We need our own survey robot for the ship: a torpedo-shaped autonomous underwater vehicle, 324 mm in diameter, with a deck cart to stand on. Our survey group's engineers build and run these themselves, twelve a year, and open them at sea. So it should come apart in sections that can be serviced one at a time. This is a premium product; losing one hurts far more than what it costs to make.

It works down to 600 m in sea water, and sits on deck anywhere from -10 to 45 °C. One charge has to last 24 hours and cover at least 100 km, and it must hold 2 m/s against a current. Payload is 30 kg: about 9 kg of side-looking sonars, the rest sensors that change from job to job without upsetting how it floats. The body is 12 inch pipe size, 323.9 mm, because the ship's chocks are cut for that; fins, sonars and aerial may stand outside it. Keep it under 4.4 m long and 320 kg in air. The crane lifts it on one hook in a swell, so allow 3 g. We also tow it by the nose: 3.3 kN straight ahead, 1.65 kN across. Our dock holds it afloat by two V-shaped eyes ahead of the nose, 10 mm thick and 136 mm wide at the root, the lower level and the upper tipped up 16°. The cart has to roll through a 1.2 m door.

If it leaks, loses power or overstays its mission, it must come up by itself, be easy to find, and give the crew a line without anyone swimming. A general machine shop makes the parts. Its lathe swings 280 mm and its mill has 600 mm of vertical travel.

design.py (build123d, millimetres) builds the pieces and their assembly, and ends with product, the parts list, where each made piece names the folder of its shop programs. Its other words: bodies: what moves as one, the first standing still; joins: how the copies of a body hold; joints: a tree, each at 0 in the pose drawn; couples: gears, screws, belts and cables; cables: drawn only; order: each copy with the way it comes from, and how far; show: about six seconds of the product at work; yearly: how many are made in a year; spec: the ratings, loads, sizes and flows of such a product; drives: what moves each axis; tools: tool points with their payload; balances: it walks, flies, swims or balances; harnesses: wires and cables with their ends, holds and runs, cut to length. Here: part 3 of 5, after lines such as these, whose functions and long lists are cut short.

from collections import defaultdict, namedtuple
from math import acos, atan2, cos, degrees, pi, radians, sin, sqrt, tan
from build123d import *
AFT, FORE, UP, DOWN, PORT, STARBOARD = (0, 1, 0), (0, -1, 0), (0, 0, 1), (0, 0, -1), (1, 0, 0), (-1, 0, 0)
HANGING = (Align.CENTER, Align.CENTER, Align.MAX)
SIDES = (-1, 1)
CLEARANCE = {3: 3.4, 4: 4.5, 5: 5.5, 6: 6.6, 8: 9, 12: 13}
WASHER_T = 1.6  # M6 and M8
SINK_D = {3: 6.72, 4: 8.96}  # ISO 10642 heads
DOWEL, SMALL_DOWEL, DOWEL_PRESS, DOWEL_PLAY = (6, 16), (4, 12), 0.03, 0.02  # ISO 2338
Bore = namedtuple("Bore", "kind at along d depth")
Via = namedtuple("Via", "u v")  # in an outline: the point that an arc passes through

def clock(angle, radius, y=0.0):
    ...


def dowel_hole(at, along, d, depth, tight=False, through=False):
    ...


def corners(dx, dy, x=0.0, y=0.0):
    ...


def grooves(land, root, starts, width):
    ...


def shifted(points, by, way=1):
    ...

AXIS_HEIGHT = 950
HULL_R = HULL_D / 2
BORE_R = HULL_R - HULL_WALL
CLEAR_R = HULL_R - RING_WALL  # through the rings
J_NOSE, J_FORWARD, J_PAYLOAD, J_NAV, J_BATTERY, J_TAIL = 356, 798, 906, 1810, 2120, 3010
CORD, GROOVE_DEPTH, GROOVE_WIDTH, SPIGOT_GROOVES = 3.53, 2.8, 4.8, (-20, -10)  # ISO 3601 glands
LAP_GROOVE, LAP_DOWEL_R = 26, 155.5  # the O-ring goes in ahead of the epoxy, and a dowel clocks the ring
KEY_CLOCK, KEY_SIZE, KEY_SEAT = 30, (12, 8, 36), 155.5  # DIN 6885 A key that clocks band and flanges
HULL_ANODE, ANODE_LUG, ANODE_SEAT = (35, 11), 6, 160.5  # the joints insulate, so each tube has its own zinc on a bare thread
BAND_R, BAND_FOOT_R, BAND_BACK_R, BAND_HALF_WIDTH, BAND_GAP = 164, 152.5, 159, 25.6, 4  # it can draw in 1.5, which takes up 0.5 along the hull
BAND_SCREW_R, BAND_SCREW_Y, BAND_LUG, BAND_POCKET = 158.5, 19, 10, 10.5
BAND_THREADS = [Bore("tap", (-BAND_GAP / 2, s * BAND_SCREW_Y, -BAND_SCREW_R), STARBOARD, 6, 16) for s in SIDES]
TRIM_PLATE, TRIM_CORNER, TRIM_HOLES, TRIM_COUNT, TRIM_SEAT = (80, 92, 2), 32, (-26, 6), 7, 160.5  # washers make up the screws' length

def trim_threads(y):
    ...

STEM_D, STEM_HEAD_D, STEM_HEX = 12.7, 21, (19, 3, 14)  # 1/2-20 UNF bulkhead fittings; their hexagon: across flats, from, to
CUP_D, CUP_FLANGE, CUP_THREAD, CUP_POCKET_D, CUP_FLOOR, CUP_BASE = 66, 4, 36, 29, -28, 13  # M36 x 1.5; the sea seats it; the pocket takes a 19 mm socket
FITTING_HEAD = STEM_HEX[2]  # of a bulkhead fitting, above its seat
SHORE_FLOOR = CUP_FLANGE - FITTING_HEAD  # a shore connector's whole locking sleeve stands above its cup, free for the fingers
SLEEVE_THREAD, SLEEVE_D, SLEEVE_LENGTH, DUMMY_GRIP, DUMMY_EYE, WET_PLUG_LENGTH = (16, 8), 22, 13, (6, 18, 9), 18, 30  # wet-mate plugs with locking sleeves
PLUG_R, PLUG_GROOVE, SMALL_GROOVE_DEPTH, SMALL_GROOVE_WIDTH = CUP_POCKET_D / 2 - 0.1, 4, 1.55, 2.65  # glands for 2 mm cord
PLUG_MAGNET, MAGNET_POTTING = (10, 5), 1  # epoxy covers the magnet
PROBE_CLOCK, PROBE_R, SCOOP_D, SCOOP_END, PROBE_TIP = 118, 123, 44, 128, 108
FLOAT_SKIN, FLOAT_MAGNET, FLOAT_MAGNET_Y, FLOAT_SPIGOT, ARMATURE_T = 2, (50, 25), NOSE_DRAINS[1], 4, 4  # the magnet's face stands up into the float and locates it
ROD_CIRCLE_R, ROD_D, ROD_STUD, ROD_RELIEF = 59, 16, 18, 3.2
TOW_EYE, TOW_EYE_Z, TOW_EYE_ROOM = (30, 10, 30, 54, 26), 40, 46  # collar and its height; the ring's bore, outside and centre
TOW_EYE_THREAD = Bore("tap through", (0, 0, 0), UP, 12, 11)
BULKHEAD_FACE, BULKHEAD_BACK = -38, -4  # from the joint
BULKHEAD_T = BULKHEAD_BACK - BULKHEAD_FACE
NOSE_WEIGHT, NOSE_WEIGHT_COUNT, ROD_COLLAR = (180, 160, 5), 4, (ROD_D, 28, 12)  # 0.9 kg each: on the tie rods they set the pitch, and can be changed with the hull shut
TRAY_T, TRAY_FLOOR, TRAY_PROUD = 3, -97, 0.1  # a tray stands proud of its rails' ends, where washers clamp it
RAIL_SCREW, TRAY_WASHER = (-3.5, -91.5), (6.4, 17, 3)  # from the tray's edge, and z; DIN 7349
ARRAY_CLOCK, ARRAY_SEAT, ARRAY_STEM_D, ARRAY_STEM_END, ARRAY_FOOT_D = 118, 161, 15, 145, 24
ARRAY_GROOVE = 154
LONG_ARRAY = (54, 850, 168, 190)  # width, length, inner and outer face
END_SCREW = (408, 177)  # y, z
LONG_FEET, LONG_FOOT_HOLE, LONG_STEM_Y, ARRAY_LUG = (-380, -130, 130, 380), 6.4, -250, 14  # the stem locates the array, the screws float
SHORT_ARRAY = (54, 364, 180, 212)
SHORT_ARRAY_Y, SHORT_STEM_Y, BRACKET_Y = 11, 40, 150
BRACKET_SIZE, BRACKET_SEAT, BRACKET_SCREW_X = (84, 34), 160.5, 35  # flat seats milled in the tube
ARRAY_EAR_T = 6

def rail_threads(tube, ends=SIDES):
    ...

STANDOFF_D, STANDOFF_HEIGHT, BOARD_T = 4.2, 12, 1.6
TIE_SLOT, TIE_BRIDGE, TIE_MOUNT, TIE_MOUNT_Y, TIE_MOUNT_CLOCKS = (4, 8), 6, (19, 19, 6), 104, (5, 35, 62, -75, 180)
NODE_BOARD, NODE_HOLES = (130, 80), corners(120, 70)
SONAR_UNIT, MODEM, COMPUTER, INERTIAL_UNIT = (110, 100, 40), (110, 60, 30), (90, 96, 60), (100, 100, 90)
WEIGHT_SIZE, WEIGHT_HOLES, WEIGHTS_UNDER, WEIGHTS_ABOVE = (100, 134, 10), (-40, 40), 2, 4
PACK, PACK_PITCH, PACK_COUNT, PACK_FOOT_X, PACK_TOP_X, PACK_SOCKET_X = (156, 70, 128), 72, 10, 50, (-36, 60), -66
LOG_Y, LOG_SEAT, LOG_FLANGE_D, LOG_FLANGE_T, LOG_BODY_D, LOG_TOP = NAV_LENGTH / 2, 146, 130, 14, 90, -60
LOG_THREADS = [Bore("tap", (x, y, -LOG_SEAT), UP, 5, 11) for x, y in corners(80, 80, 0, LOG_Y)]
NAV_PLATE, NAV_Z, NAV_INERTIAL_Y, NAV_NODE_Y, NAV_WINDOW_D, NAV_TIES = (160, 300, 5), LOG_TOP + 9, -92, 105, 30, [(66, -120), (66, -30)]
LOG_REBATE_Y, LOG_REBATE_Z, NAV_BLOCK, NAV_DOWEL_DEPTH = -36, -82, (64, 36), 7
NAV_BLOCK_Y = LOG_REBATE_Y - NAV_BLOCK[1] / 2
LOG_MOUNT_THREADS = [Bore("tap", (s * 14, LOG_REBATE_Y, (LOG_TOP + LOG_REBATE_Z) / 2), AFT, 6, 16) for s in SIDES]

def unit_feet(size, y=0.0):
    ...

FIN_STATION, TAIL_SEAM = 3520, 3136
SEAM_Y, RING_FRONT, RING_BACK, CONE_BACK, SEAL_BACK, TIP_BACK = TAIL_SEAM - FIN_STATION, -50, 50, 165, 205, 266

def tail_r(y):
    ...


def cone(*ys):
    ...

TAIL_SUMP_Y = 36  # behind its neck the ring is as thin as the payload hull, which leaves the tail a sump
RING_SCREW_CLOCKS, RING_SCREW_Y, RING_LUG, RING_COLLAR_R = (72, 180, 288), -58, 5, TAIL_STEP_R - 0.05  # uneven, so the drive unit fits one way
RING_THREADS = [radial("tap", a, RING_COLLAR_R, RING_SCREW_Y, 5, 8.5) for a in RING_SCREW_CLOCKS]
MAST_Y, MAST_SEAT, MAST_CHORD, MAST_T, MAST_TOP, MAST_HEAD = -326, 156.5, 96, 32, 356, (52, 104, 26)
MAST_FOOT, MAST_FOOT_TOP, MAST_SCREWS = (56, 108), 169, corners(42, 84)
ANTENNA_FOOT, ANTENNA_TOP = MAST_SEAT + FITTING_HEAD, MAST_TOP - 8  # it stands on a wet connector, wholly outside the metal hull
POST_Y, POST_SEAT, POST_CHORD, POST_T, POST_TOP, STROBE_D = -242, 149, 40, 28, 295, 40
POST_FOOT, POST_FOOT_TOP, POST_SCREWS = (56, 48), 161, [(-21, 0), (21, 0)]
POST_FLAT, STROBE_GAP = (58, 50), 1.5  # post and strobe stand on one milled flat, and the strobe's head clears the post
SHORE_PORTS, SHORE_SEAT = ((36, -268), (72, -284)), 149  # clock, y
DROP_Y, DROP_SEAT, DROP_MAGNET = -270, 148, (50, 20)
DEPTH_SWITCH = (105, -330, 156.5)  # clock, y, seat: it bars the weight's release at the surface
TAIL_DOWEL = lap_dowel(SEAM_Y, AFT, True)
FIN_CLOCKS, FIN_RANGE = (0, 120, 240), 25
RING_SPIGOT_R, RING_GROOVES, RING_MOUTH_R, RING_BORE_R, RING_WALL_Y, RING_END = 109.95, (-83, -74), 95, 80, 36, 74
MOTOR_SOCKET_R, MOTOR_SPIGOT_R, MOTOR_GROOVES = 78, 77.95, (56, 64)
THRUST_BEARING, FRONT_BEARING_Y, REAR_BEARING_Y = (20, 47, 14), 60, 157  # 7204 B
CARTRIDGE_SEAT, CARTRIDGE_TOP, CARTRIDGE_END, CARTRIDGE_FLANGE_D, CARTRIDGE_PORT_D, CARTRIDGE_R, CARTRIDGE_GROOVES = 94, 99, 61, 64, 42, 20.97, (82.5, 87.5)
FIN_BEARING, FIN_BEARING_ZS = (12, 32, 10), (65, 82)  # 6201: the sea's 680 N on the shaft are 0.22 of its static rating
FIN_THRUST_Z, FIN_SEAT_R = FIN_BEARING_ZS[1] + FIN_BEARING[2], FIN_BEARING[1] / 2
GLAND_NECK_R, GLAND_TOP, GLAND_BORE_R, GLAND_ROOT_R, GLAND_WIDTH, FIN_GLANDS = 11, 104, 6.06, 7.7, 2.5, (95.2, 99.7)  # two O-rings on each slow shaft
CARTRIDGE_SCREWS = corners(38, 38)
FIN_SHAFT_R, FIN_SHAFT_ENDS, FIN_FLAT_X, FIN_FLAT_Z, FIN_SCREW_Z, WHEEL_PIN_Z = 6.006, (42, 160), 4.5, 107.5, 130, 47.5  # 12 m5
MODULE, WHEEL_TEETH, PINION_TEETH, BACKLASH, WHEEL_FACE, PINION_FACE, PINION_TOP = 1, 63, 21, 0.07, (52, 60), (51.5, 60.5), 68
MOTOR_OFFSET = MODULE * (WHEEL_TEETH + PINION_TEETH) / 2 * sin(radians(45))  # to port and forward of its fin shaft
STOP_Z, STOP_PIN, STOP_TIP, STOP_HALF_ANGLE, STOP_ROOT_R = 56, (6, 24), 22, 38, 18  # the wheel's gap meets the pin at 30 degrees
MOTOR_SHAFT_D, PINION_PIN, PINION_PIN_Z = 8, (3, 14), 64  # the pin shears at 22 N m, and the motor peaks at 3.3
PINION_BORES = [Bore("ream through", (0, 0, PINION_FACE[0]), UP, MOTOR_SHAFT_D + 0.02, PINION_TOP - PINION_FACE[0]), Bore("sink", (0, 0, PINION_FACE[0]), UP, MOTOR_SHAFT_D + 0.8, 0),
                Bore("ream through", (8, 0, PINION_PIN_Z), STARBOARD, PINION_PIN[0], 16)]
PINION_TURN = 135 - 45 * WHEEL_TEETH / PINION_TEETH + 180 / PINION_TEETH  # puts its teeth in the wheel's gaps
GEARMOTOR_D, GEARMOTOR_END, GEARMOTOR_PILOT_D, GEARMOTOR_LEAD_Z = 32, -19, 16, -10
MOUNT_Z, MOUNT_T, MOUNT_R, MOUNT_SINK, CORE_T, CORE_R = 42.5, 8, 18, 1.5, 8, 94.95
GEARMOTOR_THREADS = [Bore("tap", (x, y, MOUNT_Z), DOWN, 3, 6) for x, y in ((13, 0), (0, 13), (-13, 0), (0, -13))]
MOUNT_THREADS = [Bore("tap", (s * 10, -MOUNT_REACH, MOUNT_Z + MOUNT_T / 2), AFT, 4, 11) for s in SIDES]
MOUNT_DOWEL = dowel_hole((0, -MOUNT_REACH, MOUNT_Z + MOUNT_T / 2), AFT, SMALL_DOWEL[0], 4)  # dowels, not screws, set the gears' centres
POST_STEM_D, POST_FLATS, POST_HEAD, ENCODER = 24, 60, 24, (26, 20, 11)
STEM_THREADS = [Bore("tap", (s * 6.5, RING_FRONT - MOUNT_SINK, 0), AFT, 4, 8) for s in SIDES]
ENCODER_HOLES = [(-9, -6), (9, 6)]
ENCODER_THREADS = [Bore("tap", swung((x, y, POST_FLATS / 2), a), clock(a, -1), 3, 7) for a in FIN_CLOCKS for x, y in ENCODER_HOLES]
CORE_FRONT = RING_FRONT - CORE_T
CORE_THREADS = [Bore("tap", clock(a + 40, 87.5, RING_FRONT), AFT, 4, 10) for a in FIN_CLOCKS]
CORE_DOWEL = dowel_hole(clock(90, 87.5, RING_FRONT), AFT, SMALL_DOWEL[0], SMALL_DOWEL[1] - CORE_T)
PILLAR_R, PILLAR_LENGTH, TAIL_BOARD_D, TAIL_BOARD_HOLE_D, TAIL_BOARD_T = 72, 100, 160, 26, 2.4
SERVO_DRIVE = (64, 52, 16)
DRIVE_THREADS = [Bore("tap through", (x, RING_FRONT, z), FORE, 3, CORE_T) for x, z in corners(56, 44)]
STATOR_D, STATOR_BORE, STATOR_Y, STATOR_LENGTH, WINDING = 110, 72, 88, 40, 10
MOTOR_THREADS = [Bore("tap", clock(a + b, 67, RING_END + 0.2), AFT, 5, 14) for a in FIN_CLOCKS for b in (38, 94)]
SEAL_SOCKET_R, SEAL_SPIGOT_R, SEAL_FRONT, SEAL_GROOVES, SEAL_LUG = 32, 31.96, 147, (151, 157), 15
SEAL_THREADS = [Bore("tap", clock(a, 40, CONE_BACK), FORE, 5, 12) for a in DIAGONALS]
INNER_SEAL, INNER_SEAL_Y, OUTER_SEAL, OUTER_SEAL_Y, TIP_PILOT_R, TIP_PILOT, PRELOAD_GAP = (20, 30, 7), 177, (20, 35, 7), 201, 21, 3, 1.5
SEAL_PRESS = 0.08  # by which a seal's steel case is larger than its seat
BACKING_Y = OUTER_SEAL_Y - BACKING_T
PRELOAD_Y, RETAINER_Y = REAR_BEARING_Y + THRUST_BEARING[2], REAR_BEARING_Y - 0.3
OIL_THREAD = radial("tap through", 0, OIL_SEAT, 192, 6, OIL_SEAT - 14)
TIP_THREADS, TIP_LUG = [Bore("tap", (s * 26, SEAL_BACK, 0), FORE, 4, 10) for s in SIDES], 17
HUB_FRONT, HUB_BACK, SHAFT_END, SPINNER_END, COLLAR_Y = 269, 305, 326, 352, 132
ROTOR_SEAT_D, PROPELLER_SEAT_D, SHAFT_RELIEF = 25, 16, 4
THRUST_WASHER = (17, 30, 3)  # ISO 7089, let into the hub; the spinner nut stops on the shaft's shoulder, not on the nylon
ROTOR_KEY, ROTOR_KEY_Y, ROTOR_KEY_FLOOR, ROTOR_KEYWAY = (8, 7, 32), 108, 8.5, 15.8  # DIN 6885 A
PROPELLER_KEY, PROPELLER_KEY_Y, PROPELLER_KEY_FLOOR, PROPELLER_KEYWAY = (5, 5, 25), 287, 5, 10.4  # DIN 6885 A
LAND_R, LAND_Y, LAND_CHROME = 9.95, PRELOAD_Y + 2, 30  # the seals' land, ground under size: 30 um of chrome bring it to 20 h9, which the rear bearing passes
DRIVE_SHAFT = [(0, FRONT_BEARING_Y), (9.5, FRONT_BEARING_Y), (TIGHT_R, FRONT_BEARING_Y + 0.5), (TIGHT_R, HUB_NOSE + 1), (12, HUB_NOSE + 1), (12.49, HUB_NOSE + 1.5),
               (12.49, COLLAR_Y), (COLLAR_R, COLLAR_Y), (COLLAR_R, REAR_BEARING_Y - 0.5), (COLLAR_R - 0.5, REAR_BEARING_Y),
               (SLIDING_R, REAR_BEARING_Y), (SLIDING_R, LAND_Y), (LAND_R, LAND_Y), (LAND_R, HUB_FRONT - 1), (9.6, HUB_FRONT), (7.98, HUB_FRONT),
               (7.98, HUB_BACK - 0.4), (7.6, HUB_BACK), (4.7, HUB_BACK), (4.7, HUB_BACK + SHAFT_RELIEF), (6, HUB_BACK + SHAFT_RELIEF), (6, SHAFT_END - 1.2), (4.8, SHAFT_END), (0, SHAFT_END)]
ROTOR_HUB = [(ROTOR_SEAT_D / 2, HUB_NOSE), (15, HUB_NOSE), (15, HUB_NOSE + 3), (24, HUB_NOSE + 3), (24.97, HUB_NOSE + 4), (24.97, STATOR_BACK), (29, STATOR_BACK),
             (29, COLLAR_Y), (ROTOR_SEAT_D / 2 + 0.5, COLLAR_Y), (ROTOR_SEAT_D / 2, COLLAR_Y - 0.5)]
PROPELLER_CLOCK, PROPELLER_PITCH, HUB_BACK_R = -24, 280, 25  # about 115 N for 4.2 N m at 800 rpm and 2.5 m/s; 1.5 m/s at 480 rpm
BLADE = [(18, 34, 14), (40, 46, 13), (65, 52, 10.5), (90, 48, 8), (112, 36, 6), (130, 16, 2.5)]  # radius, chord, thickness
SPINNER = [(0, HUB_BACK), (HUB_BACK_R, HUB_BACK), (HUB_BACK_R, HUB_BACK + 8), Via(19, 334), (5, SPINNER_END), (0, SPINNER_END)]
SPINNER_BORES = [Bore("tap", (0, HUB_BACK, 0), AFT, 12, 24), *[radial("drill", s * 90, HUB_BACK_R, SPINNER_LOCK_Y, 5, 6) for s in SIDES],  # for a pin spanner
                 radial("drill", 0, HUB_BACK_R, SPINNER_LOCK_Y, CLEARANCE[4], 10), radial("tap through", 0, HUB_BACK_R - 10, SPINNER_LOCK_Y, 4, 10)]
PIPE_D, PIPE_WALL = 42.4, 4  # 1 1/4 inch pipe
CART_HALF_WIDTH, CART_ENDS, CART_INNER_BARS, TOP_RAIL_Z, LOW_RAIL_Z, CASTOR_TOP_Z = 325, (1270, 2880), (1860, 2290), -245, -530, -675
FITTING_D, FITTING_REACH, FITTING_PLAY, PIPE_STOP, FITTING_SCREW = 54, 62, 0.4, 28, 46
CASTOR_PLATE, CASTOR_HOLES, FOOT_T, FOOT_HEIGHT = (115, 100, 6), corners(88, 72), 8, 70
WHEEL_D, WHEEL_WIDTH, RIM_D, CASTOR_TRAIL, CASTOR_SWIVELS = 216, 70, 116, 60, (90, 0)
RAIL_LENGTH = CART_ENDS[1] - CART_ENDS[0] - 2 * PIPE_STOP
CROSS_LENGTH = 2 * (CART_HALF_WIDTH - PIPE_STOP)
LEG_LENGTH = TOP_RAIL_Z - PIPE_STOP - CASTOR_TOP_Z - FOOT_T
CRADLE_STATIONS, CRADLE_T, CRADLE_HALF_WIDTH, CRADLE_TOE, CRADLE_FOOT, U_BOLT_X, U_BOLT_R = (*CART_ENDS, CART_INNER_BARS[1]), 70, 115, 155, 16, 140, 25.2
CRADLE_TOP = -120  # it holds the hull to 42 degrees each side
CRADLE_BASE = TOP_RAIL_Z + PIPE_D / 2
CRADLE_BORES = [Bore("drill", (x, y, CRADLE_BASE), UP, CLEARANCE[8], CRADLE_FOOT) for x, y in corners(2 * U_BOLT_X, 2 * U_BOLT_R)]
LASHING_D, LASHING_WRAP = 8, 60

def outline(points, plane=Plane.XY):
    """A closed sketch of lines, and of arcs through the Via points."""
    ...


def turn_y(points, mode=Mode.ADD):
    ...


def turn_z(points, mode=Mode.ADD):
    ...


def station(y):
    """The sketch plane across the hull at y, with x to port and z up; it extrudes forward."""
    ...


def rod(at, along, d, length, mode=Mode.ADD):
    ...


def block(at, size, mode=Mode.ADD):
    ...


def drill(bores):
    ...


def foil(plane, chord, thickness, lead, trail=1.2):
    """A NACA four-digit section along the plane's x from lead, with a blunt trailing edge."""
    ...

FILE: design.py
def make_drive_shaft():
    with BuildPart() as shaft:
        turn_y(DRIVE_SHAFT)
        for (width, height, length), y, floor in ((ROTOR_KEY, ROTOR_KEY_Y, ROTOR_KEY_FLOOR), (PROPELLER_KEY, PROPELLER_KEY_Y, PROPELLER_KEY_FLOOR)):
            with BuildSketch(Plane((0, y, floor))):
                SlotOverall(length, width, rotation=90)
            extrude(amount=height, mode=Mode.SUBTRACT)
    return shaft.part


def make_rotor_hub():
    with BuildPart() as hub:
        turn_y(ROTOR_HUB)
        block((0, ROTOR_KEY_Y, 0), (ROTOR_KEY[0], 2 * STATOR_LENGTH, ROTOR_KEYWAY), Mode.SUBTRACT)
    return hub.part


def make_propeller():
    with BuildPart() as propeller:
        turn_y([(0, HUB_FRONT), (tail_r(HUB_FRONT) - 1, HUB_FRONT), *cone(HUB_FRONT + 0.6), (HUB_BACK_R, HUB_BACK), (0, HUB_BACK)])
        for side in SIDES:
            sections = []
            for radius, chord, thickness in BLADE:
                angle = atan2(PROPELLER_PITCH, 2 * pi * radius)
                plane = Plane((0, PROPELLER_KEY_Y, side * radius), x_dir=(side * cos(angle), sin(angle), 0), z_dir=(0, 0, side))
                sections.append(foil(plane, chord, thickness, -chord / 2, 1))
            loft(sections)
        rod((0, HUB_FRONT, 0), AFT, PROPELLER_SEAT_D + 0.15, HUB_BACK - HUB_FRONT, Mode.SUBTRACT)
        rod((0, HUB_FRONT, 0), AFT, THRUST_WASHER[1] + 0.5, THRUST_WASHER[2], Mode.SUBTRACT)
        block((0, PROPELLER_KEY_Y, 0), (PROPELLER_KEY[0] + 0.1, HUB_BACK - HUB_FRONT, PROPELLER_KEYWAY), Mode.SUBTRACT)
    return propeller.part


def make_spinner_nut():
    with BuildPart() as spinner:
        turn_y(SPINNER)
        drill(SPINNER_BORES)
    return spinner.part


# ================================================================ cart
def cart_pipe(length):
    with BuildPart() as pipe:
        with BuildSketch():
            Circle(PIPE_D / 2)
            Circle(PIPE_D / 2 - PIPE_WALL, mode=Mode.SUBTRACT)
        extrude(amount=length / 2, both=True)
    return pipe.part


def make_cart_rail():
    return cart_pipe(RAIL_LENGTH)


def make_cart_cross_pipe():
    return cart_pipe(CROSS_LENGTH)


def make_cart_post():
    return cart_pipe(LEG_LENGTH)


def make_cradle():
    with BuildPart() as cradle:
        with BuildSketch(station(0)) as front:
            with Locations((0, CRADLE_BASE)):
                Rectangle(2 * CRADLE_TOE, CRADLE_FOOT, align=(Align.CENTER, Align.MIN))
                Rectangle(2 * CRADLE_HALF_WIDTH, CRADLE_TOP - CRADLE_BASE, align=(Align.CENTER, Align.MIN))
            fillet([v for v in front.vertices() if abs(v.X) < CRADLE_TOE - 1 and v.Y < -HULL_R], 12)
            Circle(HULL_R, mode=Mode.SUBTRACT)
        extrude(amount=CRADLE_T / 2, both=True)
        drill(CRADLE_BORES)
    return cradle.part


# ================================================================ bought parts
CAP_HEADS = {3: (5.5, 2.5), 4: (7, 3), 5: (8.5, 4), 6: (10, 5), 8: (13, 6), 12: (18, 10)}  # ISO 4762: head, key


def hex_socket(z, flats, depth):
    with BuildSketch(Plane.XY.offset(z)) as socket:
        RegularPolygon(flats / 2, 6, major_radius=False)
    extrude(socket.sketch, -depth, mode=Mode.SUBTRACT)


def make_cap_screw(d, length):
    with BuildPart() as screw:
        head, flats = CAP_HEADS[d]
        turn_z([(0, -length), (0.4 * d, -length), (d / 2, 0.1 * d - length), (d / 2, 0), (head / 2, 0), (head / 2, 0.9 * d), (0.45 * head, d), (0, d)])
        hex_socket(d, flats, 0.55 * d)
    return screw.part


def make_sunk_screw(d, length):
    with BuildPart() as screw:
        turn_z([(0, -length), (0.4 * d, -length), (d / 2, 0.1 * d - length), (d / 2, (d - SINK_D[d]) / 2), (SINK_D[d] / 2, 0), (0, 0)])
        hex_socket(0, CAP_HEADS[d][1] - 0.5, 0.44 * d)
    return screw.part


def make_set_screw(d, length):
    with BuildPart() as screw:
        turn_z([(0, -length), (0.38 * d, -length), (d / 2, 0.12 * d - length), (d / 2, 0), (0, 0)])
        hex_socket(0, d / 2, 0.39 * length)
    return screw.part


def make_lock_nut(d, flats, height, collar):
    with BuildPart() as nut:
        with BuildSketch():
            RegularPolygon(flats / 2, 6, major_radius=False)
        extrude(amount=height)
        rod((0, 0, 0), UP, 0.9 * flats, collar)
        rod((0, 0, 0), UP, d, collar, Mode.SUBTRACT)
    return nut.part


def make_ring(bore, outside, width):
    """A bearing ring, seal, washer or magnet, to its sizes."""
    with BuildPart() as ring:
        turn_z([(bore / 2, 0), (outside / 2, 0), (outside / 2, width), (bore / 2, width)])
    return ring.part


def make_circlip(bore, outside, width, gap):
    with BuildPart() as clip:
        with BuildSketch():
            Circle(outside / 2)
            Circle(bore / 2, mode=Mode.SUBTRACT)
            Rectangle(outside, gap, align=(Align.MIN, Align.CENTER), mode=Mode.SUBTRACT)
        extrude(amount=width)
    return clip.part


def make_dowel(d, length):
    with BuildPart() as pin:
        rod((0, 0, 0), UP, d, length)
        chamfer(pin.edges().filter_by(GeomType.CIRCLE), d / 10)
    return pin.part


def make_shaft_seal(size):
    return make_ring(2 * LAND_R, size[1] + SEAL_PRESS, size[2])  # its lip lies on the land


def make_o_ring(bore, cord):
    with BuildPart() as ring:
        Torus((bore + cord) / 2, cord / 2)
    return ring.part


def make_stretched_ring(bore_r, cord=CORD, depth=GROOVE_DEPTH):
    """An O-ring as it sits, stretched by 2 to 4 %, in the groove that seals a bore of that radius."""
    return make_o_ring(2 * (bore_r - depth) - 0.4, cord)


def make_tow_eye():
    collar, height, bore, outside, centre = TOW_EYE
    with BuildPart() as eye:
        with Locations(Plane((0, 0, centre), x_dir=DOWN, z_dir=PORT)):
            Torus((outside + bore) / 4, (outside - bore) / 4)
        split(bisect_by=Plane.XY)
        rod((0, 0, 0), UP, collar, height)
        rod((0, 0, 0), UP, TOW_EYE_THREAD.d, centre, Mode.SUBTRACT)
    return eye.part


def make_key(width, height, length):
    with BuildPart() as key:
        with BuildSketch():
            SlotOverall(length, width, rotation=90)
        extrude(amount=height)
    return key.part


SOCKETS = {"JST XH 2": (7.3, 5.7, 5), "JST XH 4": (12.3, 5.7, 5), "JST XH 5": (14.8, 5.7, 5), "Micro-Fit 2x4": (12.9, 6.9, 6), "Micro-Fit 2x2": (6.9, 6.9, 6),
           "XT30": (10.2, 5.2, 6), "XT60": (13.5, 6.5, 8), "MR30": (11.7, 5.5, 6), "RJ45": (11.7, 6.9, 13)}  # the plug's nose across, and how far it goes in
SONAR_SOCKETS = {"bus": ("Micro-Fit 2x4", 0, 38), "starboard": ("JST XH 4", -38, 0), "port": ("JST XH 4", 38, 0), "data": ("RJ45", -24, 36)}
MODEM_SOCKETS = {"bus": ("Micro-Fit 2x2", 20, 18), "transducer": ("JST XH 4", 38, -12)}
COMPUTER_SOCKETS = {"bus": ("Micro-Fit 2x4", 0, 39), "data": ("RJ45", -24, -37)}
INERTIAL_SOCKETS = {"bus": ("Micro-Fit 2x2", -30, 36)}
LOG_SOCKETS = {"bus": ("Micro-Fit 2x2", 0, 0)}
PACK_SOCKETS = {"power": ("XT30", PACK_SOCKET_X, 0), "data": ("JST XH 2", PACK_SOCKET_X, 18)}
BACKUP_SOCKETS = {"power": ("XT30", 0, 0)}
DRIVE_SOCKETS = {"power": ("XT60", 0, 2), "motor": ("MR30", -12, -14), "hall": ("JST XH 5", 10, -14), "bus": ("Micro-Fit 2x2", 0, 18)}


def sockets(table, z):
    for kind, x, y in table.values():
        across, deep, high = SOCKETS[kind]
        block((x, y, z), (across + 2.4, deep + 2.4, high + 1))
        block((x, y, z + 0.8), (across + 0.4, deep + 0.4, high + 1), Mode.SUBTRACT)


def foot_threads(size):
    return [Bore("tap through", (x, y, 0), UP, 4, 9) for x, y in unit_feet(size)]


def make_unit(size, table, dowels=()):
    """An electronics unit in its case, with tapped feet and sockets on the lid."""
    with BuildPart() as unit:
        with BuildSketch():
            RectangleRounded(*size[:2], 5)
        extrude(amount=size[2])
        sockets(table, size[2])
        drill([*foot_threads(size), *[dowel_hole((x, y, 0), UP, DOWEL[0], 5) for x, y in dowels]])
    return unit.part


def make_computer():
    with BuildPart() as stack:
        block((0, 0, 0), (*COMPUTER[:2], 10))
        for level in range(3):  # PC/104 cards at 15.24 spacing
            block((0, 0, COMPUTER[2] - BOARD_T - level * (15.24 + BOARD_T)), (*COMPUTER[:2], BOARD_T))
        for x, y in corners(80, 86):
            rod((x, y, 0), UP, 6, COMPUTER[2] + 2)
        block((36, 0, 10), (10, 70, COMPUTER[2] - 10))
        for fin in range(-3, 4):
            block((6 * fin, 0, COMPUTER[2]), (2, 40, 10))
        sockets(COMPUTER_SOCKETS, COMPUTER[2])
        drill(foot_threads(COMPUTER))
    return stack.part


PACK_FEET = [Bore("tap through", (s * PACK_FOOT_X, 0, 0), UP, 5, 11) for s in SIDES]
PACK_THREADS = [*PACK_FEET, *[Bore("tap through", (x, 0, PACK[2]), DOWN, 4, 10) for x in PACK_TOP_X]]


def make_battery_pack():
    with BuildPart() as pack:
        block((0, 0, 0), PACK)
        fillet(pack.edges().filter_by(Axis.Z), 4)
        sockets(PACK_SOCKETS, PACK[2])
        drill(PACK_THREADS)
    return pack.part


LOG_LUG = 7


def make_doppler_log():
    face = -LOG_SEAT - LOG_FLANGE_T
    with BuildPart() as log:
        turn_z([(0, face), (LOG_FLANGE_D / 2 - 4, face), (LOG_FLANGE_D / 2, face + 4), (LOG_FLANGE_D / 2, -LOG_SEAT), (51, -LOG_SEAT), (51, -LOG_SEAT - 2.3),
                (47, -LOG_SEAT - 2.3), (47, -LOG_SEAT), (LOG_BODY_D / 2, -LOG_SEAT), (LOG_BODY_D / 2, LOG_TOP), (0, LOG_TOP)])
        for x, y in ((30, 0), (0, 30), (-30, 0), (0, -30)):  # the four transducer faces
            rod((x, y, face), UP, 38, 1.5, Mode.SUBTRACT)
        for b in LOG_THREADS:
            rod((b.at[0], b.at[1] - LOG_Y, face), UP, CLEARANCE[5], LOG_FLANGE_T, Mode.SUBTRACT)
            rod((b.at[0], b.at[1] - LOG_Y, face), UP, 10, LOG_FLANGE_T - LOG_LUG, Mode.SUBTRACT)
        sockets(LOG_SOCKETS, LOG_TOP)
        block((0, NAV_BLOCK_Y, LOG_REBATE_Z), (*NAV_BLOCK, NAV_Z - LOG_REBATE_Z), Mode.SUBTRACT)
        drill(LOG_MOUNT_THREADS)
    return log.part


def make_fitting(stem, head, hexagon=STEM_HEX):
    """A 1/2-20 UNF bulkhead fitting with a face gland; head continues its outline up to the axis."""
    with BuildPart() as fitting:
        turn_z([(0, -stem), (STEM_D / 2, -stem), (STEM_D / 2, 0), (7.4, 0), (7.4, 1.15), (9.5, 1.15), (9.5, 0), *head])
        flats, start, end = hexagon
        with BuildSketch(Plane.XY.offset(start)):
            Circle(flats)
            RegularPolygon(flats / 2, 6, major_radius=False, mode=Mode.SUBTRACT)
        extrude(amount=end - start, mode=Mode.SUBTRACT)
    return fitting.part


def plain_head(d, height, edge=1):
    return [(d / 2, 0), (d / 2, height - edge), (d / 2 - edge, height), (0, height)]


NOSE_STEM, TAIL_STEM, CUP_STEM = BULKHEAD_T + 3, 19, 14
PROBE_LENGTH = J_NOSE + BULKHEAD_FACE - PROBE_TIP
STALK = POST_TOP - POST_SEAT + STROBE_GAP
STROBE_HEAD = [(STEM_HEAD_D / 2, 0), (STEM_HEAD_D / 2, STALK), (STROBE_D / 2, STALK), (STROBE_D / 2, STALK + 14), Via(14, STALK + 25), (0, STALK + 30)]
SLEEVE_END = FITTING_HEAD + SLEEVE_THREAD[1]
CONNECTOR_HEAD = [(STEM_HEAD_D / 2, 0), (STEM_HEAD_D / 2, FITTING_HEAD), *shifted(plain_head(*SLEEVE_THREAD), FITTING_HEAD)]
SLEEVE_BORE = Bore("tap through", (0, 0, 0), UP, SLEEVE_THREAD[0], SLEEVE_THREAD[1] + 1)
FLOAT_MAGNET_THREAD = Bore("tap", (0, 0, 0), UP, 6, 10)


def make_dummy_plug():
    with BuildPart() as plug:
        turn_z([(0, 0), *plain_head(SLEEVE_D, SLEEVE_LENGTH)])
        with BuildSketch(Plane.XY.offset(SLEEVE_LENGTH)):
            SlotOverall(DUMMY_GRIP[1], DUMMY_GRIP[0], rotation=90)
        extrude(amount=DUMMY_GRIP[2])
        drill([SLEEVE_BORE, Bore("drill", (-DUMMY_GRIP[0] / 2, 0, DUMMY_EYE), PORT, 4, DUMMY_GRIP[0])])
    return plug.part


def make_wet_plug():
    with BuildPart() as plug:
        turn_z([(0, 0), *plain_head(SLEEVE_D, SLEEVE_LENGTH)[:-1], (7.5, SLEEVE_LENGTH), (4, WET_PLUG_LENGTH), (0, WET_PLUG_LENGTH)])
        drill([SLEEVE_BORE])
    return plug.part


def make_antenna():
    with BuildPart() as antenna:
        turn_z([(0, 0), *plain_head(SLEEVE_D, ANTENNA_TOP - ANTENNA_FOOT)])
        drill([SLEEVE_BORE])
    return antenna.part


def make_float_magnet():
    with BuildPart() as magnet:
        turn_z([(0, 0), *plain_head(*FLOAT_MAGNET)])
        drill([FLOAT_MAGNET_THREAD])
    return magnet.part


COLLAR_THREAD = Bore("tap through", (ROD_COLLAR[1] / 2, 0, ROD_COLLAR[2] / 2), STARBOARD, 6, 7)


def make_rod_collar():
    with BuildPart() as collar:
        rod((0, 0, 0), UP, *ROD_COLLAR[1:])
        drill([Bore("drill", (0, 0, 0), UP, ROD_D + 0.04, ROD_COLLAR[2]), COLLAR_THREAD])
    return collar.part


def make_hull_anode():
    with BuildPart() as anode:
        turn_z([(0, 0), *plain_head(*HULL_ANODE, 6)])
        drill([Bore("drill", (0, 0, 0), UP, CLEARANCE[5], ANODE_LUG), Bore("flat", (0, 0, ANODE_LUG), UP, 10, HULL_ANODE[1])])
    return anode.part


def array_body(size, y, stem_y, rake, edge):
    width, length, inner, outer = size
    with BuildSketch(station(y)) as section:
        with Locations((0, (inner + outer) / 2)):
            Rectangle(width, outer - inner)
        fillet(section.vertices().group_by(Axis.Y)[-1], edge)
    extrude(section.sketch, length / 2, both=True)
    side = [(y - length / 2, inner), (y + length / 2, inner), (y + length / 2, inner + 10), (y + length / 2 - rake, outer + 1),
            (y - length / 2 + rake, outer + 1), (y - length / 2, inner + 10)]
    extrude(outline(side, Plane.YZ), width, both=True, mode=Mode.INTERSECT)
    stem_r = ARRAY_STEM_D / 2 - 0.03
    stem = [(0, ARRAY_STEM_END), (stem_r, ARRAY_STEM_END), *grooves(stem_r, ARRAY_STEM_D / 2 - SMALL_GROOVE_DEPTH, [ARRAY_GROOVE], SMALL_GROOVE_WIDTH),
            (stem_r, ARRAY_SEAT), (ARRAY_FOOT_D / 2, ARRAY_SEAT), (ARRAY_FOOT_D / 2, inner), (0, inner)]  # the sea presses the shoulder onto its spot face
    revolve(outline(stem, station(stem_y)), Axis((0, stem_y, 0), UP))


def make_long_array():
    with BuildPart() as array:
        array_body(LONG_ARRAY, 0, LONG_STEM_Y, 22, 10)
        for y in LONG_FEET:
            rod((0, y, ARRAY_SEAT), UP, ARRAY_FOOT_D, ARRAY_LUG)
            rod((0, y, ARRAY_SEAT), UP, LONG_FOOT_HOLE, ARRAY_LUG, Mode.SUBTRACT)
            rod((0, y, ARRAY_SEAT + ARRAY_LUG), UP, 11, 2 * ARRAY_LUG, Mode.SUBTRACT)
        for side, y in corners(2, 2 * END_SCREW[0]):  # the screws of its end caps
            rod((side * LONG_ARRAY[0] / 2, y, END_SCREW[1]), (side, 0, 0), 8, 1)
            rod((side * LONG_ARRAY[0] / 2, y, END_SCREW[1]), (side, 0, 0), 3, 1, Mode.SUBTRACT)
    return array.part


def make_short_array():
    with BuildPart() as array:
        array_body(SHORT_ARRAY, SHORT_ARRAY_Y, SHORT_STEM_Y, 8, 18)
        with BuildSketch(Plane.XY.offset(SHORT_ARRAY[2])):
            with Locations(*[(0, s * BRACKET_Y) for s in SIDES]):
                RectangleRounded(*BRACKET_SIZE, 6)
            with Locations(*corners(2 * BRACKET_SCREW_X, 2 * BRACKET_Y)):
                Circle(CLEARANCE[5] / 2, mode=Mode.SUBTRACT)
        extrude(amount=ARRAY_EAR_T)
    return array.part


def make_trim_weight():
    with BuildPart() as weight:
        Box(*WEIGHT_SIZE, align=HANGING)
        fillet(weight.edges().filter_by(Axis.Z), 6)
        for y in WEIGHT_HOLES:
            rod((0, y, 0), DOWN, 7, WEIGHT_SIZE[2], Mode.SUBTRACT)
    return weight.part


LEAK_PROBE = (12, 24, 7)


def make_leak_probe():
    with BuildPart() as probe:
        block((0, 0, -CLEAR_R), LEAK_PROBE)
        rod((0, -LEAK_PROBE[1], 0), AFT, 2 * CLEAR_R, 2 * LEAK_PROBE[1], Mode.INTERSECT)
    return probe.part


def make_tie_mount(on_hull):
    width, length, height = TIE_MOUNT
    with BuildPart() as mount:
        block((0, 0, -CLEAR_R), (width, length, 2.5))
        block((0, 0, -CLEAR_R), (TIE_BRIDGE, 10, height))
        block((0, 0, 2.5 - CLEAR_R), (width, 5.5, 2), Mode.SUBTRACT)
        if on_hull:
            rod((0, -length, 0), AFT, 2 * CLEAR_R, 2 * length, Mode.INTERSECT)  # its foam tape takes up the curve
    return mount.part


def make_gearmotor():
    with BuildPart() as motor:
        r = GEARMOTOR_D / 2
        turn_z([(0, GEARMOTOR_END), (r - 1, GEARMOTOR_END), (r, GEARMOTOR_END + 1), *grooves(r, r - 0.5, [0], 1), (r, MOUNT_Z), (GEARMOTOR_PILOT_D / 2 - 0.01, MOUNT_Z),
                (GEARMOTOR_PILOT_D / 2 - 0.01, MOUNT_Z + 4), (MOTOR_SHAFT_D / 2 + 0.03, MOUNT_Z + 4), (MOTOR_SHAFT_D / 2 + 0.03, MOUNT_Z - 10), (0, MOUNT_Z - 10)])
        drill(GEARMOTOR_THREADS)
    return motor.part


def make_gearmotor_shaft():
    with BuildPart() as shaft:
        rod((0, 0, MOUNT_Z - 10), UP, MOTOR_SHAFT_D, PINION_TOP - MOUNT_Z + 10)
        drill(PINION_BORES[2:])
    return shaft.part


ENCODER_LUG = DRIVE_LUG = 3


def make_encoder():
    with BuildPart() as encoder:
        block((0, 0, 0), ENCODER)
        for x, y in ENCODER_HOLES:
            rod((x, y, 0), UP, CLEARANCE[3], ENCODER[2], Mode.SUBTRACT)
            rod((x, y, ENCODER_LUG), UP, 6.2, ENCODER[2], Mode.SUBTRACT)
    return encoder.part


def make_servo_drive():
    with BuildPart() as drive:
        block((0, 0, 0), SERVO_DRIVE)
        for b in DRIVE_THREADS:
            block((b.at[0], b.at[2], DRIVE_LUG), (9, 9, SERVO_DRIVE[2]), Mode.SUBTRACT)
            rod((b.at[0], b.at[2], 0), UP, CLEARANCE[3], DRIVE_LUG, Mode.SUBTRACT)
        sockets(DRIVE_SOCKETS, SERVO_DRIVE[2])
    return drive.part


PILLAR_BORE, PILLAR_STUD = Bore("tap through", (0, 0, PILLAR_LENGTH), DOWN, 4, 11), 7


def make_pillar():
    with BuildPart() as pillar:
        with BuildSketch():
            RegularPolygon(4, 6, major_radius=False)
        extrude(amount=PILLAR_LENGTH)
        rod((0, 0, 0), DOWN, 4, PILLAR_STUD)
        drill([PILLAR_BORE])
    return pillar.part


def make_stator():
    inner, outer = STATOR_BORE / 2, STATOR_D / 2
    with BuildPart() as stator:
        end = [(inner, 0), (inner + 1, 0), (inner + 1, -WINDING), (outer - 3.5, -WINDING), (outer - 3.5, 0), (outer, 0)]
        turn_z([*end, *shifted(end, STATOR_LENGTH, -1)])
    return stator.part


def fitting_threads(arms):
    return [Bore("tap through", tuple(Vector(arm) * reach + Vector(side) * (FITTING_D / 2 + 3)), tuple(-Vector(side)), 8, 9.5) for arm, reach, side in arms]


# Pipe fittings: each pipe's direction, how far along it the set screw stands, and on which side.
CORNER_ARMS = [(PORT, FITTING_SCREW, DOWN), (AFT, FITTING_SCREW, DOWN), (DOWN, FITTING_SCREW, (-sqrt(0.5), -sqrt(0.5), 0))]
OUTLET_ARMS = [(PORT, FITTING_SCREW, DOWN), (AFT, FITTING_SCREW, DOWN), (DOWN, 0, (-sqrt(0.5), -sqrt(0.5), 0))]
TEE_ARMS = [(PORT, FITTING_SCREW, DOWN), (AFT, 0, DOWN)]
FOOT_ARMS = [(UP, FITTING_SCREW, AFT)]


def screw_bosses(arms):
    for b in fitting_threads(arms):
        rod(b.at, b.along, 16, 6)
    drill(fitting_threads(arms))


def make_pipe_fitting(arms):
    with BuildPart() as fitting:
        if all(reach for _, reach, _ in arms):
            Sphere(FITTING_D / 2 + 1)
        for k, (arm, reach, _) in enumerate(arms):
            start = 0 if reach else -36
            rod(Vector(arm) * start, arm, FITTING_D + k * 0.4, FITTING_REACH if reach else -2 * start)
        for arm, reach, _ in arms:
            rod(Vector(arm) * (PIPE_STOP if reach else -FITTING_REACH), arm, PIPE_D + FITTING_PLAY, 2 * FITTING_REACH, Mode.SUBTRACT)
        screw_bosses(arms)
    return fitting.part


def bolt_plate(thickness):
    with BuildSketch() as plate:
        RectangleRounded(*CASTOR_PLATE[:2], 10)
        with Locations(*CASTOR_HOLES):
            Circle(CLEARANCE[8] / 2, mode=Mode.SUBTRACT)
    extrude(plate.sketch, thickness)


def make_base_flange():
    with BuildPart() as flange:
        bolt_plate(FOOT_T)
        rod((0, 0, 0), UP, FITTING_D, FOOT_HEIGHT)
        rod((0, 0, FOOT_T), UP, PIPE_D + FITTING_PLAY, FOOT_HEIGHT, Mode.SUBTRACT)
        screw_bosses(FOOT_ARMS)
    return flange.part


AXLE_DROP, FORK_GAP = AXIS_HEIGHT + CASTOR_TOP_Z - WHEEL_D / 2, WHEEL_WIDTH + 10


def make_castor_fork():
    with BuildPart() as fork:
        bolt_plate(-CASTOR_PLATE[2])
        rod((0, 0, 0), DOWN, 72, 32)
        cheek = [(-36, -30), (CASTOR_TRAIL - 15, -AXLE_DROP - 7), Via(CASTOR_TRAIL + 4, -AXLE_DROP - 16), (CASTOR_TRAIL + 16, -AXLE_DROP + 3), (38, -30)]
        extrude(outline(cheek, Plane.YZ), FORK_GAP / 2 + 5, both=True)
        block((0, 0, -36 - WHEEL_D), (FORK_GAP, WHEEL_D, WHEEL_D), Mode.SUBTRACT)
        rod((-FORK_GAP / 2 - 14, CASTOR_TRAIL, -AXLE_DROP), PORT, 16, FORK_GAP + 28)
        block((-FORK_GAP / 2 - 14, CASTOR_TRAIL - 25, -AXLE_DROP + 4), (20, 130, 4))  # brake pedal
    return fork.part


def make_castor_rim():
    with BuildPart() as rim:
        dish = [(8.1, -FORK_GAP / 2), (18, -FORK_GAP / 2), (18, -10), (RIM_D / 2 - 10, -10), (RIM_D / 2 - 4, -28), (RIM_D / 2, -28)]
        turn_z([*dish, *shifted(dish, 0, -1)])
    return rim.part


def make_castor_tyre():
    with BuildPart() as tyre:
        r = WHEEL_D / 2
        wall = [(RIM_D / 2, -26), Via(80, -WHEEL_WIDTH / 2), (r, -15), *grooves(r, r - 3, (-14, -6), 2.5)]
        turn_z([*wall, *shifted(wall, 0, -1)])
    return tyre.part


def make_lashing_ratchet():
    with BuildPart() as ratchet:
        with BuildSketch(Plane.XZ):
            with Locations((0, 8)):
                SlotOverall(90, 30)
            with Locations((34, 36)):
                SlotOverall(84, 14, rotation=40)
            with Locations((-4, 44)):  # the release lever
                SlotOverall(64, 14, rotation=85)
        extrude(amount=15, both=True)
        rod((-50, 0, 0), PORT, LASHING_D + 0.5, 100, Mode.SUBTRACT)
    return ratchet.part


U_BOLT_TOP = PIPE_D / 2 + CRADLE_FOOT + 14


def make_u_bolt():
    with BuildPart() as bolt:
        with BuildLine(Plane.YZ):
            Line((-U_BOLT_R, U_BOLT_TOP), (-U_BOLT_R, 0))
            ThreePointArc((-U_BOLT_R, 0), (0, -U_BOLT_R), (U_BOLT_R, 0))
            Line((U_BOLT_R, 0), (U_BOLT_R, U_BOLT_TOP))
        with BuildSketch(Plane((0, -U_BOLT_R, U_BOLT_TOP))):
            Circle(4)
        sweep()
    return bolt.part


# ================================================================ where each copy goes, in the order of assembly
PLACES, JOINS, BODIES = defaultdict(list), [], defaultdict(list, hull=[])
# Keys are drawn at their nominal size; their grip is in the fit that they are sold with
NAMED = {}  # copies that the wiring and the drives refer to


def at(y, angle=0):
    return Pos(0, y, AXIS_HEIGHT) * Rot(0, angle, 0)


def facing(point, direction):
    return Plane(point, z_dir=direction).location


def spot(frame, point):
    return [round(v, 3) for v in (frame * Pos(*point)).position]


def heading(frame, direction):
    return [round(v, 6) for v in (frame * Pos(*direction)).position - frame.position]


def place(piece, location, body=None):
    PLACES[piece].append(location)
    name = f"{piece}-{len(PLACES[piece])}"
    if body:
        BODIES[body].append(name)
    return name


def location_of(name):
    piece, _, number = name.rpartition("-")
    return PLACES[piece][int(number) - 1]

class Bench:
    """The steps that build one group. Places and ways in are given in the group's own frame."""

    def __init__(self, name, frame):
        self.name, self.frame, self.steps = name, frame, []

    def step(self, names, way, travel):
        self.steps.append({"put": names, "from": heading(self.frame, way), "travel": travel} if way else {"put": names})

    def put(self, piece, location=Location(), way=None, travel=60, join=None, body=None):
        name = place(piece, self.frame * location, body)
        self.step([name], way, travel)
        if join:
            JOINS.append([name, *join])
        return name

    def fit(self, piece, locations, travel=None, join=None, body=None):
        """Copies that each come in along their own z axis: screws, nuts, fittings, seals."""
        travel = travel or int(piece.rpartition("x")[2]) + 2
        return [self.put(piece, p, heading(p, UP), travel, join, body) for p in locations]

    def on_washers(self, washer, piece, locations, travel=None):
        self.fit(washer, locations, 20)
        self.fit(piece, [p * Pos(0, 0, WASHER_T) for p in locations], travel)

    def screws(self, piece, threads, grip, frame=Location(), body=None):
        return self.fit(piece, [frame * facing(b.at, -Vector(b.along)) * Pos(0, 0, grip) for b in threads], body=body)

    def take(self, other, way, travel):
        self.steps.append({"group": other.name, "steps": other.steps})
        self.step(["@" + other.name], way, travel)

    def detour(self, *moves):
        """The last step's way in is not straight: these are its moves, from its place outward."""
        self.steps[-1] = {"put": self.steps[-1]["put"], "path": [heading(self.frame, move) for move in moves]}

    def bearing(self, kind, location, way, travel, body, *tight_in):
        rings = [place(f"{kind} inner ring", self.frame * location, body), place(f"{kind} outer ring", self.frame * location)]
        self.step(rings, way, travel)
        JOINS.extend([ring, seat, "press"] for ring, seat in zip(rings, tight_in))

    def fitting(self, piece, location, travel=60):
        unit = Bench(f"{piece.lower()} {len(PLACES[piece]) + 1}", self.frame * location)
        name = unit.put(piece)
        unit.put("Fitting O-ring", Pos(0, 0, 0.58), DOWN, 45)
        self.take(unit, heading(location, UP), travel)
        return name

    def port(self, angle, y, seat, piece, cap):
        """A cup in the hull with its fitting, and the plug that caps it."""
        rim = Pos(0, y, 0) * Rot(0, angle, 0) * Pos(0, 0, seat)
        self.fit("Cup O-ring", [rim * Pos(0, 0, -0.75)], 20)
        kind, floor = ("Port cup", CUP_FLOOR) if cap == "Pull plug" else ("Shore cup", SHORE_FLOOR)
        cup, = self.fit(kind, [rim], 60)
        self.fitting(piece, rim * Pos(0, 0, floor))
        head = rim * Pos(0, 0, floor + FITTING_HEAD)
        if cap != "Pull plug":
            self.fit(cap, [head], 40)
            return
        plug = Bench("pull plug", self.frame * head)
        knob = plug.put(cap)
        plug.put("Plug O-ring", Pos(0, 0, PLUG_GROOVE + SMALL_GROOVE_WIDTH / 2), DOWN, 15, (cup, "press"))  # friction only, pulled by hand
        plug.put("Plug magnet", Pos(0, 0, MAGNET_POTTING), DOWN, 10, (knob, "glue"))
        self.take(plug, clock(angle, 1), 40)

    def dowels(self, piece, bores, tight_in, frame=Location()):
        self.fit(piece, [frame * facing(b.at, -Vector(b.along)) * Pos(0, 0, -b.depth) for b in bores], join=(tight_in, "press"))

    def anode(self, seat, frame=Location()):
        thread = seat[-1]
        self.fit("Hull anode", [frame * facing(thread.at, -Vector(thread.along))], 30)
        self.screws("Screw M5x12", [thread], ANODE_LUG, frame)

    def trim_stack(self, y):
        self.fit("Trim plate", [Pos(0, y, -TRIM_SEAT - k * TRIM_PLATE[2]) * Rot(0, 180, 0) for k in range(TRIM_COUNT)], 20)
        self.screws("Screw M5x20", trim_threads(y), TRIM_COUNT * TRIM_PLATE[2])

    def o_rings(self, piece, starts, way, y=0.0, sense=1, width=GROOVE_WIDTH):
        for start in sorted(starts, key=lambda s: sense * s * way[1]):
            self.put(piece, facing((0, y + sense * (start + width / 2), 0), AFT), way, 40)

    def band(self, y, *flanges):
        keyed = self.put("Half band", Pos(0, y, 0), STARBOARD, 180)
        self.fit("Clocking key", [Rot(0, -KEY_CLOCK, 0) * Pos(0, y, KEY_SEAT)], 15, (keyed, "glue"))
        plain = self.put("Half band", Pos(0, y, 0) * Rot(0, 180, 0), PORT, 180)
        JOINS.extend([half, flange, "clamp"] for half in (keyed, plain) for flange in flanges)
        for turn in (0, 180):
            self.screws("Screw M6x25", BAND_THREADS, BAND_GAP + BAND_LUG, Pos(0, y, 0) * Rot(0, turn, 0))

    def standoffs(self, sheet, holes, x, y, z):
        for u, v in holes:
            self.put("Standoff", Pos(x + u, y + v, z), DOWN, 15, (sheet, "press"))  # self-clinching, drawn without its head

    def board(self, piece, holes, x, y, z, turn=0):
        name = self.put(piece, Pos(x, y, z + STANDOFF_HEIGHT) * Rot(0, 0, turn), UP)
        self.fit("Screw M3x8", [Pos(x + u, y + v, z + STANDOFF_HEIGHT + BOARD_T) for u, v in holes])
        return name

    def unit(self, piece, size, y, z, sheet_t):
        name = self.put(piece, Pos(0, y, z), UP)
        self.fit("Screw M4x12" if sheet_t > TRAY_T else "Screw M4x10", [facing((u, v, z - sheet_t), DOWN) for u, v in unit_feet(size, y)])
        return name


TURNED = Rot(0, 0, 180)  # end for end
LEAK_Y = 60  # from the end of its tube


def hull_section(name, middle, piece, tube, leak_end, anode, where=Location(), lead=Location()):
    """A section's first tube with its anode, and its leak probe in the bilge."""
    bench = Bench(name, at(middle))
    hull = bench.put(piece, where)
    bench.anode(anode, where)
    NAMED[name + " leak"] = bench.put("Leak probe", Pos(0, leak_end * (tube.length / 2 - LEAK_Y), CLEAR_R + tube.wall - HULL_R) * lead, UP, 20, (hull, "glue"))
    return bench


def chassis(name, middle, piece, units, node_y, weights):
    bench = Bench(name + " chassis", at(middle))
    tray = bench.put(piece)
    bench.standoffs(tray, NODE_HOLES, 0, node_y, TRAY_FLOOR - TRAY_T)
    for unit, (size, y) in units.items():
        NAMED[f"{name} {unit}"] = bench.unit(unit, size, y, TRAY_FLOOR, TRAY_T)
    for y in weights:
        for k in range(WEIGHTS_UNDER):
            bench.put("Trim weight", Pos(0, y, TRAY_FLOOR - TRAY_T - k * WEIGHT_SIZE[2]), DOWN)
        bench.fit("Trim weight", [Pos(0, y, TRAY_FLOOR + (k + 1) * WEIGHT_SIZE[2]) for k in range(WEIGHTS_ABOVE)], 60)
        heads = [Pos(0, y + v, TRAY_FLOOR + WEIGHTS_ABOVE * WEIGHT_SIZE[2]) for v in WEIGHT_HOLES]
        nuts = [facing((0, y + v, TRAY_FLOOR - TRAY_T - WEIGHTS_UNDER * WEIGHT_SIZE[2]), DOWN) for v in WEIGHT_HOLES]
        bench.on_washers("Wide washer M6", "Screw M6x80", heads)
        bench.on_washers("Wide washer M6", "Lock nut M6", nuts, 20)
    NAMED[name + " board"] = bench.board("Section board", NODE_HOLES, 0, node_y, TRAY_FLOOR - TRAY_T)
    NAMED[name + " chassis"] = bench.steps[-1]["put"][0]
    return bench


def slide_in(section, tray, tube):
    """The tray runs up to the two forward washers, and two more clamp it from aft."""
    for end in SIDES:
        if end > 0:
            section.take(tray, AFT, tube.length + 80)
        threads = rail_threads(tube, [end])
        section.fit("Tray washer", [facing(b.at, (0, end, 0)) * Pos(0, 0, TRAY_PROUD) for b in threads], 20)
        NAMED[section.name + " closed"] = section.screws("Screw M6x20", threads, TRAY_PROUD + TRAY_WASHER[2])[-1]


# ---------------------------------------------------------------- fin ring, fin drives and propulsion
TAIL = at(FIN_STATION)
FINS = dict(zip(("upper fin", "port fin", "starboard fin"), FIN_CLOCKS))
drive = Bench("drive unit", TAIL)
fin_ring = drive.put("Fin ring")
drive.o_rings("Motor O-ring", MOTOR_GROOVES, AFT)
SPUN = Rot(0, PROPELLER_CLOCK, 0)
spindle = Bench("rotor", TAIL * SPUN)
shaft = spindle.put("Drive shaft", body="propeller")
spindle.put("Rotor key", Pos(0, ROTOR_KEY_Y, ROTOR_KEY_FLOOR), UP, 15, (shaft, "press"), "propeller")
hub = spindle.put("Rotor hub", Location(), FORE, 90, body="propeller")
spindle.put("Motor rotor", facing((0, STATOR_Y, 0), AFT), FORE, 90, (hub, "glue"), "propeller")
spindle.bearing("Thrust bearing", facing((0, FRONT_BEARING_Y, 0), AFT), FORE, 30, "propeller", shaft, fin_ring)
drive.take(spindle, AFT, 40)
can = Bench("motor housing", TAIL)
housing = can.put("Motor housing")
can.put("Motor stator", facing((0, STATOR_Y, 0), AFT), FORE, 100, (housing, "press"))
gland = Bench("seal housing", TAIL)
housing = gland.put("Seal housing")
gland.put("Inner shaft seal", facing((0, INNER_SEAL_Y, 0), AFT), AFT, 50, (housing, "press"))
gland.put("Backing ring", facing((0, BACKING_Y, 0), AFT), AFT, 30)
gland.put("Outer shaft seal", facing((0, OUTER_SEAL_Y, 0), AFT), AFT, 30, (housing, "press"))
gland.o_rings("Seal housing O-ring", SEAL_GROOVES, FORE, width=SMALL_GROOVE_WIDTH)
gland.put("Preload wave spring", facing((0, PRELOAD_Y, 0), AFT), FORE, 40)
gland.bearing("Thrust bearing", facing((0, REAR_BEARING_Y, 0), AFT), FORE, 40, "propeller")
gland.put("Bearing circlip", facing((0, RETAINER_Y, 0), FORE), FORE, 30)
can.take(gland, AFT, 40)
can.screws("Screw M5x25", SEAL_THREADS, SEAL_LUG)
drive.take(can, AFT, 290)  # the rear bearing takes the shaft 60 before the stator meets the magnets
drive.screws("Screw M5x50", MOTOR_THREADS, RING_END + 0.2 - RING_WALL_Y)
for fin, angle in FINS.items():
    turn, out = Rot(0, angle, 0), clock(angle, 1)
    drive.put("Stop pin", facing(clock(angle, STOP_Z, STOP_TIP), AFT), FORE, 130, (fin_ring, "press"))
    spindle = Bench(fin + " spindle", TAIL * turn)
    shaft = spindle.put("Fin shaft", body=fin)
    spindle.put("Encoder magnet", Pos(0, 0, FIN_SHAFT_ENDS[0]), DOWN, 10, (shaft, "glue"), fin)
    spindle.put("Shaft circlip", Pos(0, 0, FIN_THRUST_Z), UP, 80, body=fin)
    spindle.bearing("Fin bearing", Pos(0, 0, FIN_BEARING_ZS[1]), DOWN, 60, fin, shaft)
    cartridge = Bench(fin + " cartridge", TAIL * turn)
    cartridge.put("Fin cartridge")
    cartridge.fit("Fin shaft O-ring", [Pos(0, 0, z + GLAND_WIDTH / 2) for z in FIN_GLANDS], 20)
    cartridge.take(spindle, DOWN, 110)
    cartridge.put("Bearing spacer", Pos(0, 0, FIN_BEARING_ZS[0] + FIN_BEARING[2]), DOWN)
    cartridge.bearing("Fin bearing", Pos(0, 0, FIN_BEARING_ZS[0]), DOWN, 50, fin, shaft)
    cartridge.put("Bore circlip", Pos(0, 0, FIN_BEARING_ZS[0] - 1.3), DOWN, 40)
    for z in CARTRIDGE_GROOVES[::-1]:
        cartridge.put("Cartridge O-ring", Pos(0, 0, z + SMALL_GROOVE_WIDTH / 2), DOWN)
    drive.take(cartridge, out, 90)
    drive.fit("Sunk screw M4x12", [turn * Pos(x, y, CARTRIDGE_TOP) for x, y in CARTRIDGE_SCREWS])
    gear = drive.put("Fin gear", turn, body=fin)
    drive.detour(clock(angle, -26), (0, -130, 0))
    pin = drive.put("Gear pin", facing(clock(angle, WHEEL_PIN_Z, -10), AFT), FORE, 100, (gear, "press"), fin)
    JOINS.append([pin, shaft, "press"])

core = Bench("motor core", TAIL)
core_plate = core.put("Core plate")
for fin, angle in FINS.items():
    frame = Rot(0, angle, 0) * Pos(MOTOR_OFFSET, -MOTOR_OFFSET, 0)
    motor, rotor, spin = Bench(fin + " motor", TAIL * frame), fin + " pinion", Rot(0, 0, PINION_TURN)
    motor.put("Motor mount")
    motor.step([place("Fin gearmotor", motor.frame), place("Fin gearmotor shaft", motor.frame * spin, rotor)], DOWN, 40)
    motor.screws("Sunk screw M3x12", GEARMOTOR_THREADS, MOUNT_T)
    pinion = motor.put("Pinion", spin, UP, 30, body=rotor)
    pin, = motor.fit("Pinion pin", [spin * facing((-PINION_PIN[1] / 2, 0, PINION_PIN_Z), PORT)], 20, (pinion, "press"), rotor)
    JOINS.append([pin, BODIES[rotor][0], "press"])
    core.take(motor, AFT, 60)
    core.dowels("Dowel 4x12", [MOUNT_DOWEL], core_plate, frame)
    core.screws("Screw M4x16", MOUNT_THREADS, CORE_T - MOUNT_SINK, frame)
sensors = Bench("encoder post", TAIL)
sensors.put("Encoder post")
sensors.fit("Fin encoder", [Rot(0, a, 0) * Pos(0, 0, POST_FLATS / 2) for a in FIN_CLOCKS], 20)
sensors.screws("Screw M3x8", ENCODER_THREADS, ENCODER_LUG)
core.take(sensors, AFT, 70)
core.screws("Sunk screw M4x12", STEM_THREADS, CORE_T - MOUNT_SINK)
core.put("Servo drive", station(CORE_FRONT).location, FORE)
core.fit("Screw M3x8", [facing((b.at[0], CORE_FRONT - DRIVE_LUG, b.at[2]), FORE) for b in DRIVE_THREADS])
drive.take(core, None, 0)
drive.detour((0, -2.5, 0), (0, -110, 0))
drive.steps[-1].update(lead=-round(pi * sum(WHEEL_FACE)), at=spot(TAIL, (0, 0, 0)))  # a slight twist brings the pinions into mesh
drive.dowels("Dowel 4x12", [CORE_DOWEL], core_plate)
drive.screws("Screw M4x16", CORE_THREADS, CORE_T)

drive.put("Sealing washer", Pos(OIL_THREAD.at), UP, 15)
drive.screws("Screw M6x20", [OIL_THREAD], 1)  # closes the chamber between the seals; its oil is not drawn
drive.put("Tail cone", Location(), AFT, 140)
drive.screws("Screw M4x25", TIP_THREADS, TIP_LUG)
drive.fit("Board pillar", [facing(clock(a, PILLAR_R, CORE_FRONT), FORE) for a in FIN_CLOCKS], 30)
TAIL_BOARD_Y = CORE_FRONT - PILLAR_LENGTH
drive.put("Tail board", station(TAIL_BOARD_Y).location, FORE)
NAMED["drive done"] = drive.fit("Screw M4x10", [facing(clock(a, PILLAR_R, TAIL_BOARD_Y - TAIL_BOARD_T), FORE) for a in FIN_CLOCKS])[-1]
drive.o_rings("Fin ring O-ring", RING_GROOVES, FORE)

# ---------------------------------------------------------------- tail section
tail = Bench("tail section", TAIL)
housing = tail.put("Tail housing")
tail.dowels("Dowel 6x16", [TAIL_DOWEL], housing)
tail.o_rings("Lap O-ring", [LAP_GROOVE], FORE, SEAM_Y, -1)
tail_ring = tail.put("Tail ring", Pos(0, J_TAIL - FIN_STATION, 0), FORE, 60, (housing, "glue"))
tail.fitting("Mast connector", Pos(0, MAST_Y, MAST_SEAT))
tail.fit("Antenna", [Pos(0, MAST_Y, ANTENNA_FOOT)], 40)
tail.put("Mast", Pos(0, MAST_Y, 0), UP, 220)
tail.fit("Screw M4x20", [Pos(x, MAST_Y + y, MAST_FOOT_TOP) for x, y in MAST_SCREWS])
tail.put("Strobe post", Pos(0, POST_Y, 0), UP, 220)
tail.fit("Screw M4x20", [Pos(x, POST_Y + y, POST_FOOT_TOP) for x, y in POST_SCREWS])
tail.fitting("Strobe", Pos(0, POST_Y, POST_SEAT), 240)
tail.fitting("Release magnet", facing((0, DROP_Y, -DROP_SEAT), DOWN))
angle, y, seat = DEPTH_SWITCH
tail.fitting("Depth switch", Rot(0, angle, 0) * Pos(0, y, seat))
for (angle, y), pieces in zip(SHORE_PORTS, (("Wet connector", "Data dummy plug"), ("Charge connector", "Charge dummy plug"))):
    tail.port(angle, y, SHORE_SEAT, *pieces)
NAMED["tail leak"] = tail.put("Leak probe", Pos(0, J_TAIL + TAIL_SUMP_Y + 14 - FIN_STATION, CLEAR_R - BORE_R), UP, 20, (tail_ring, "glue"))
TAIL_MOUNTS = tail.fit("Tie mount", [Pos(0, J_TAIL + TIE_MOUNT_Y - FIN_STATION, 0) * Rot(0, a + 180, 0) for a in TIE_MOUNT_CLOCKS], 20, (housing, "glue"))
tail.take(drive, AFT, 150)
tail.screws("Screw M5x12", RING_THREADS, RING_LUG)
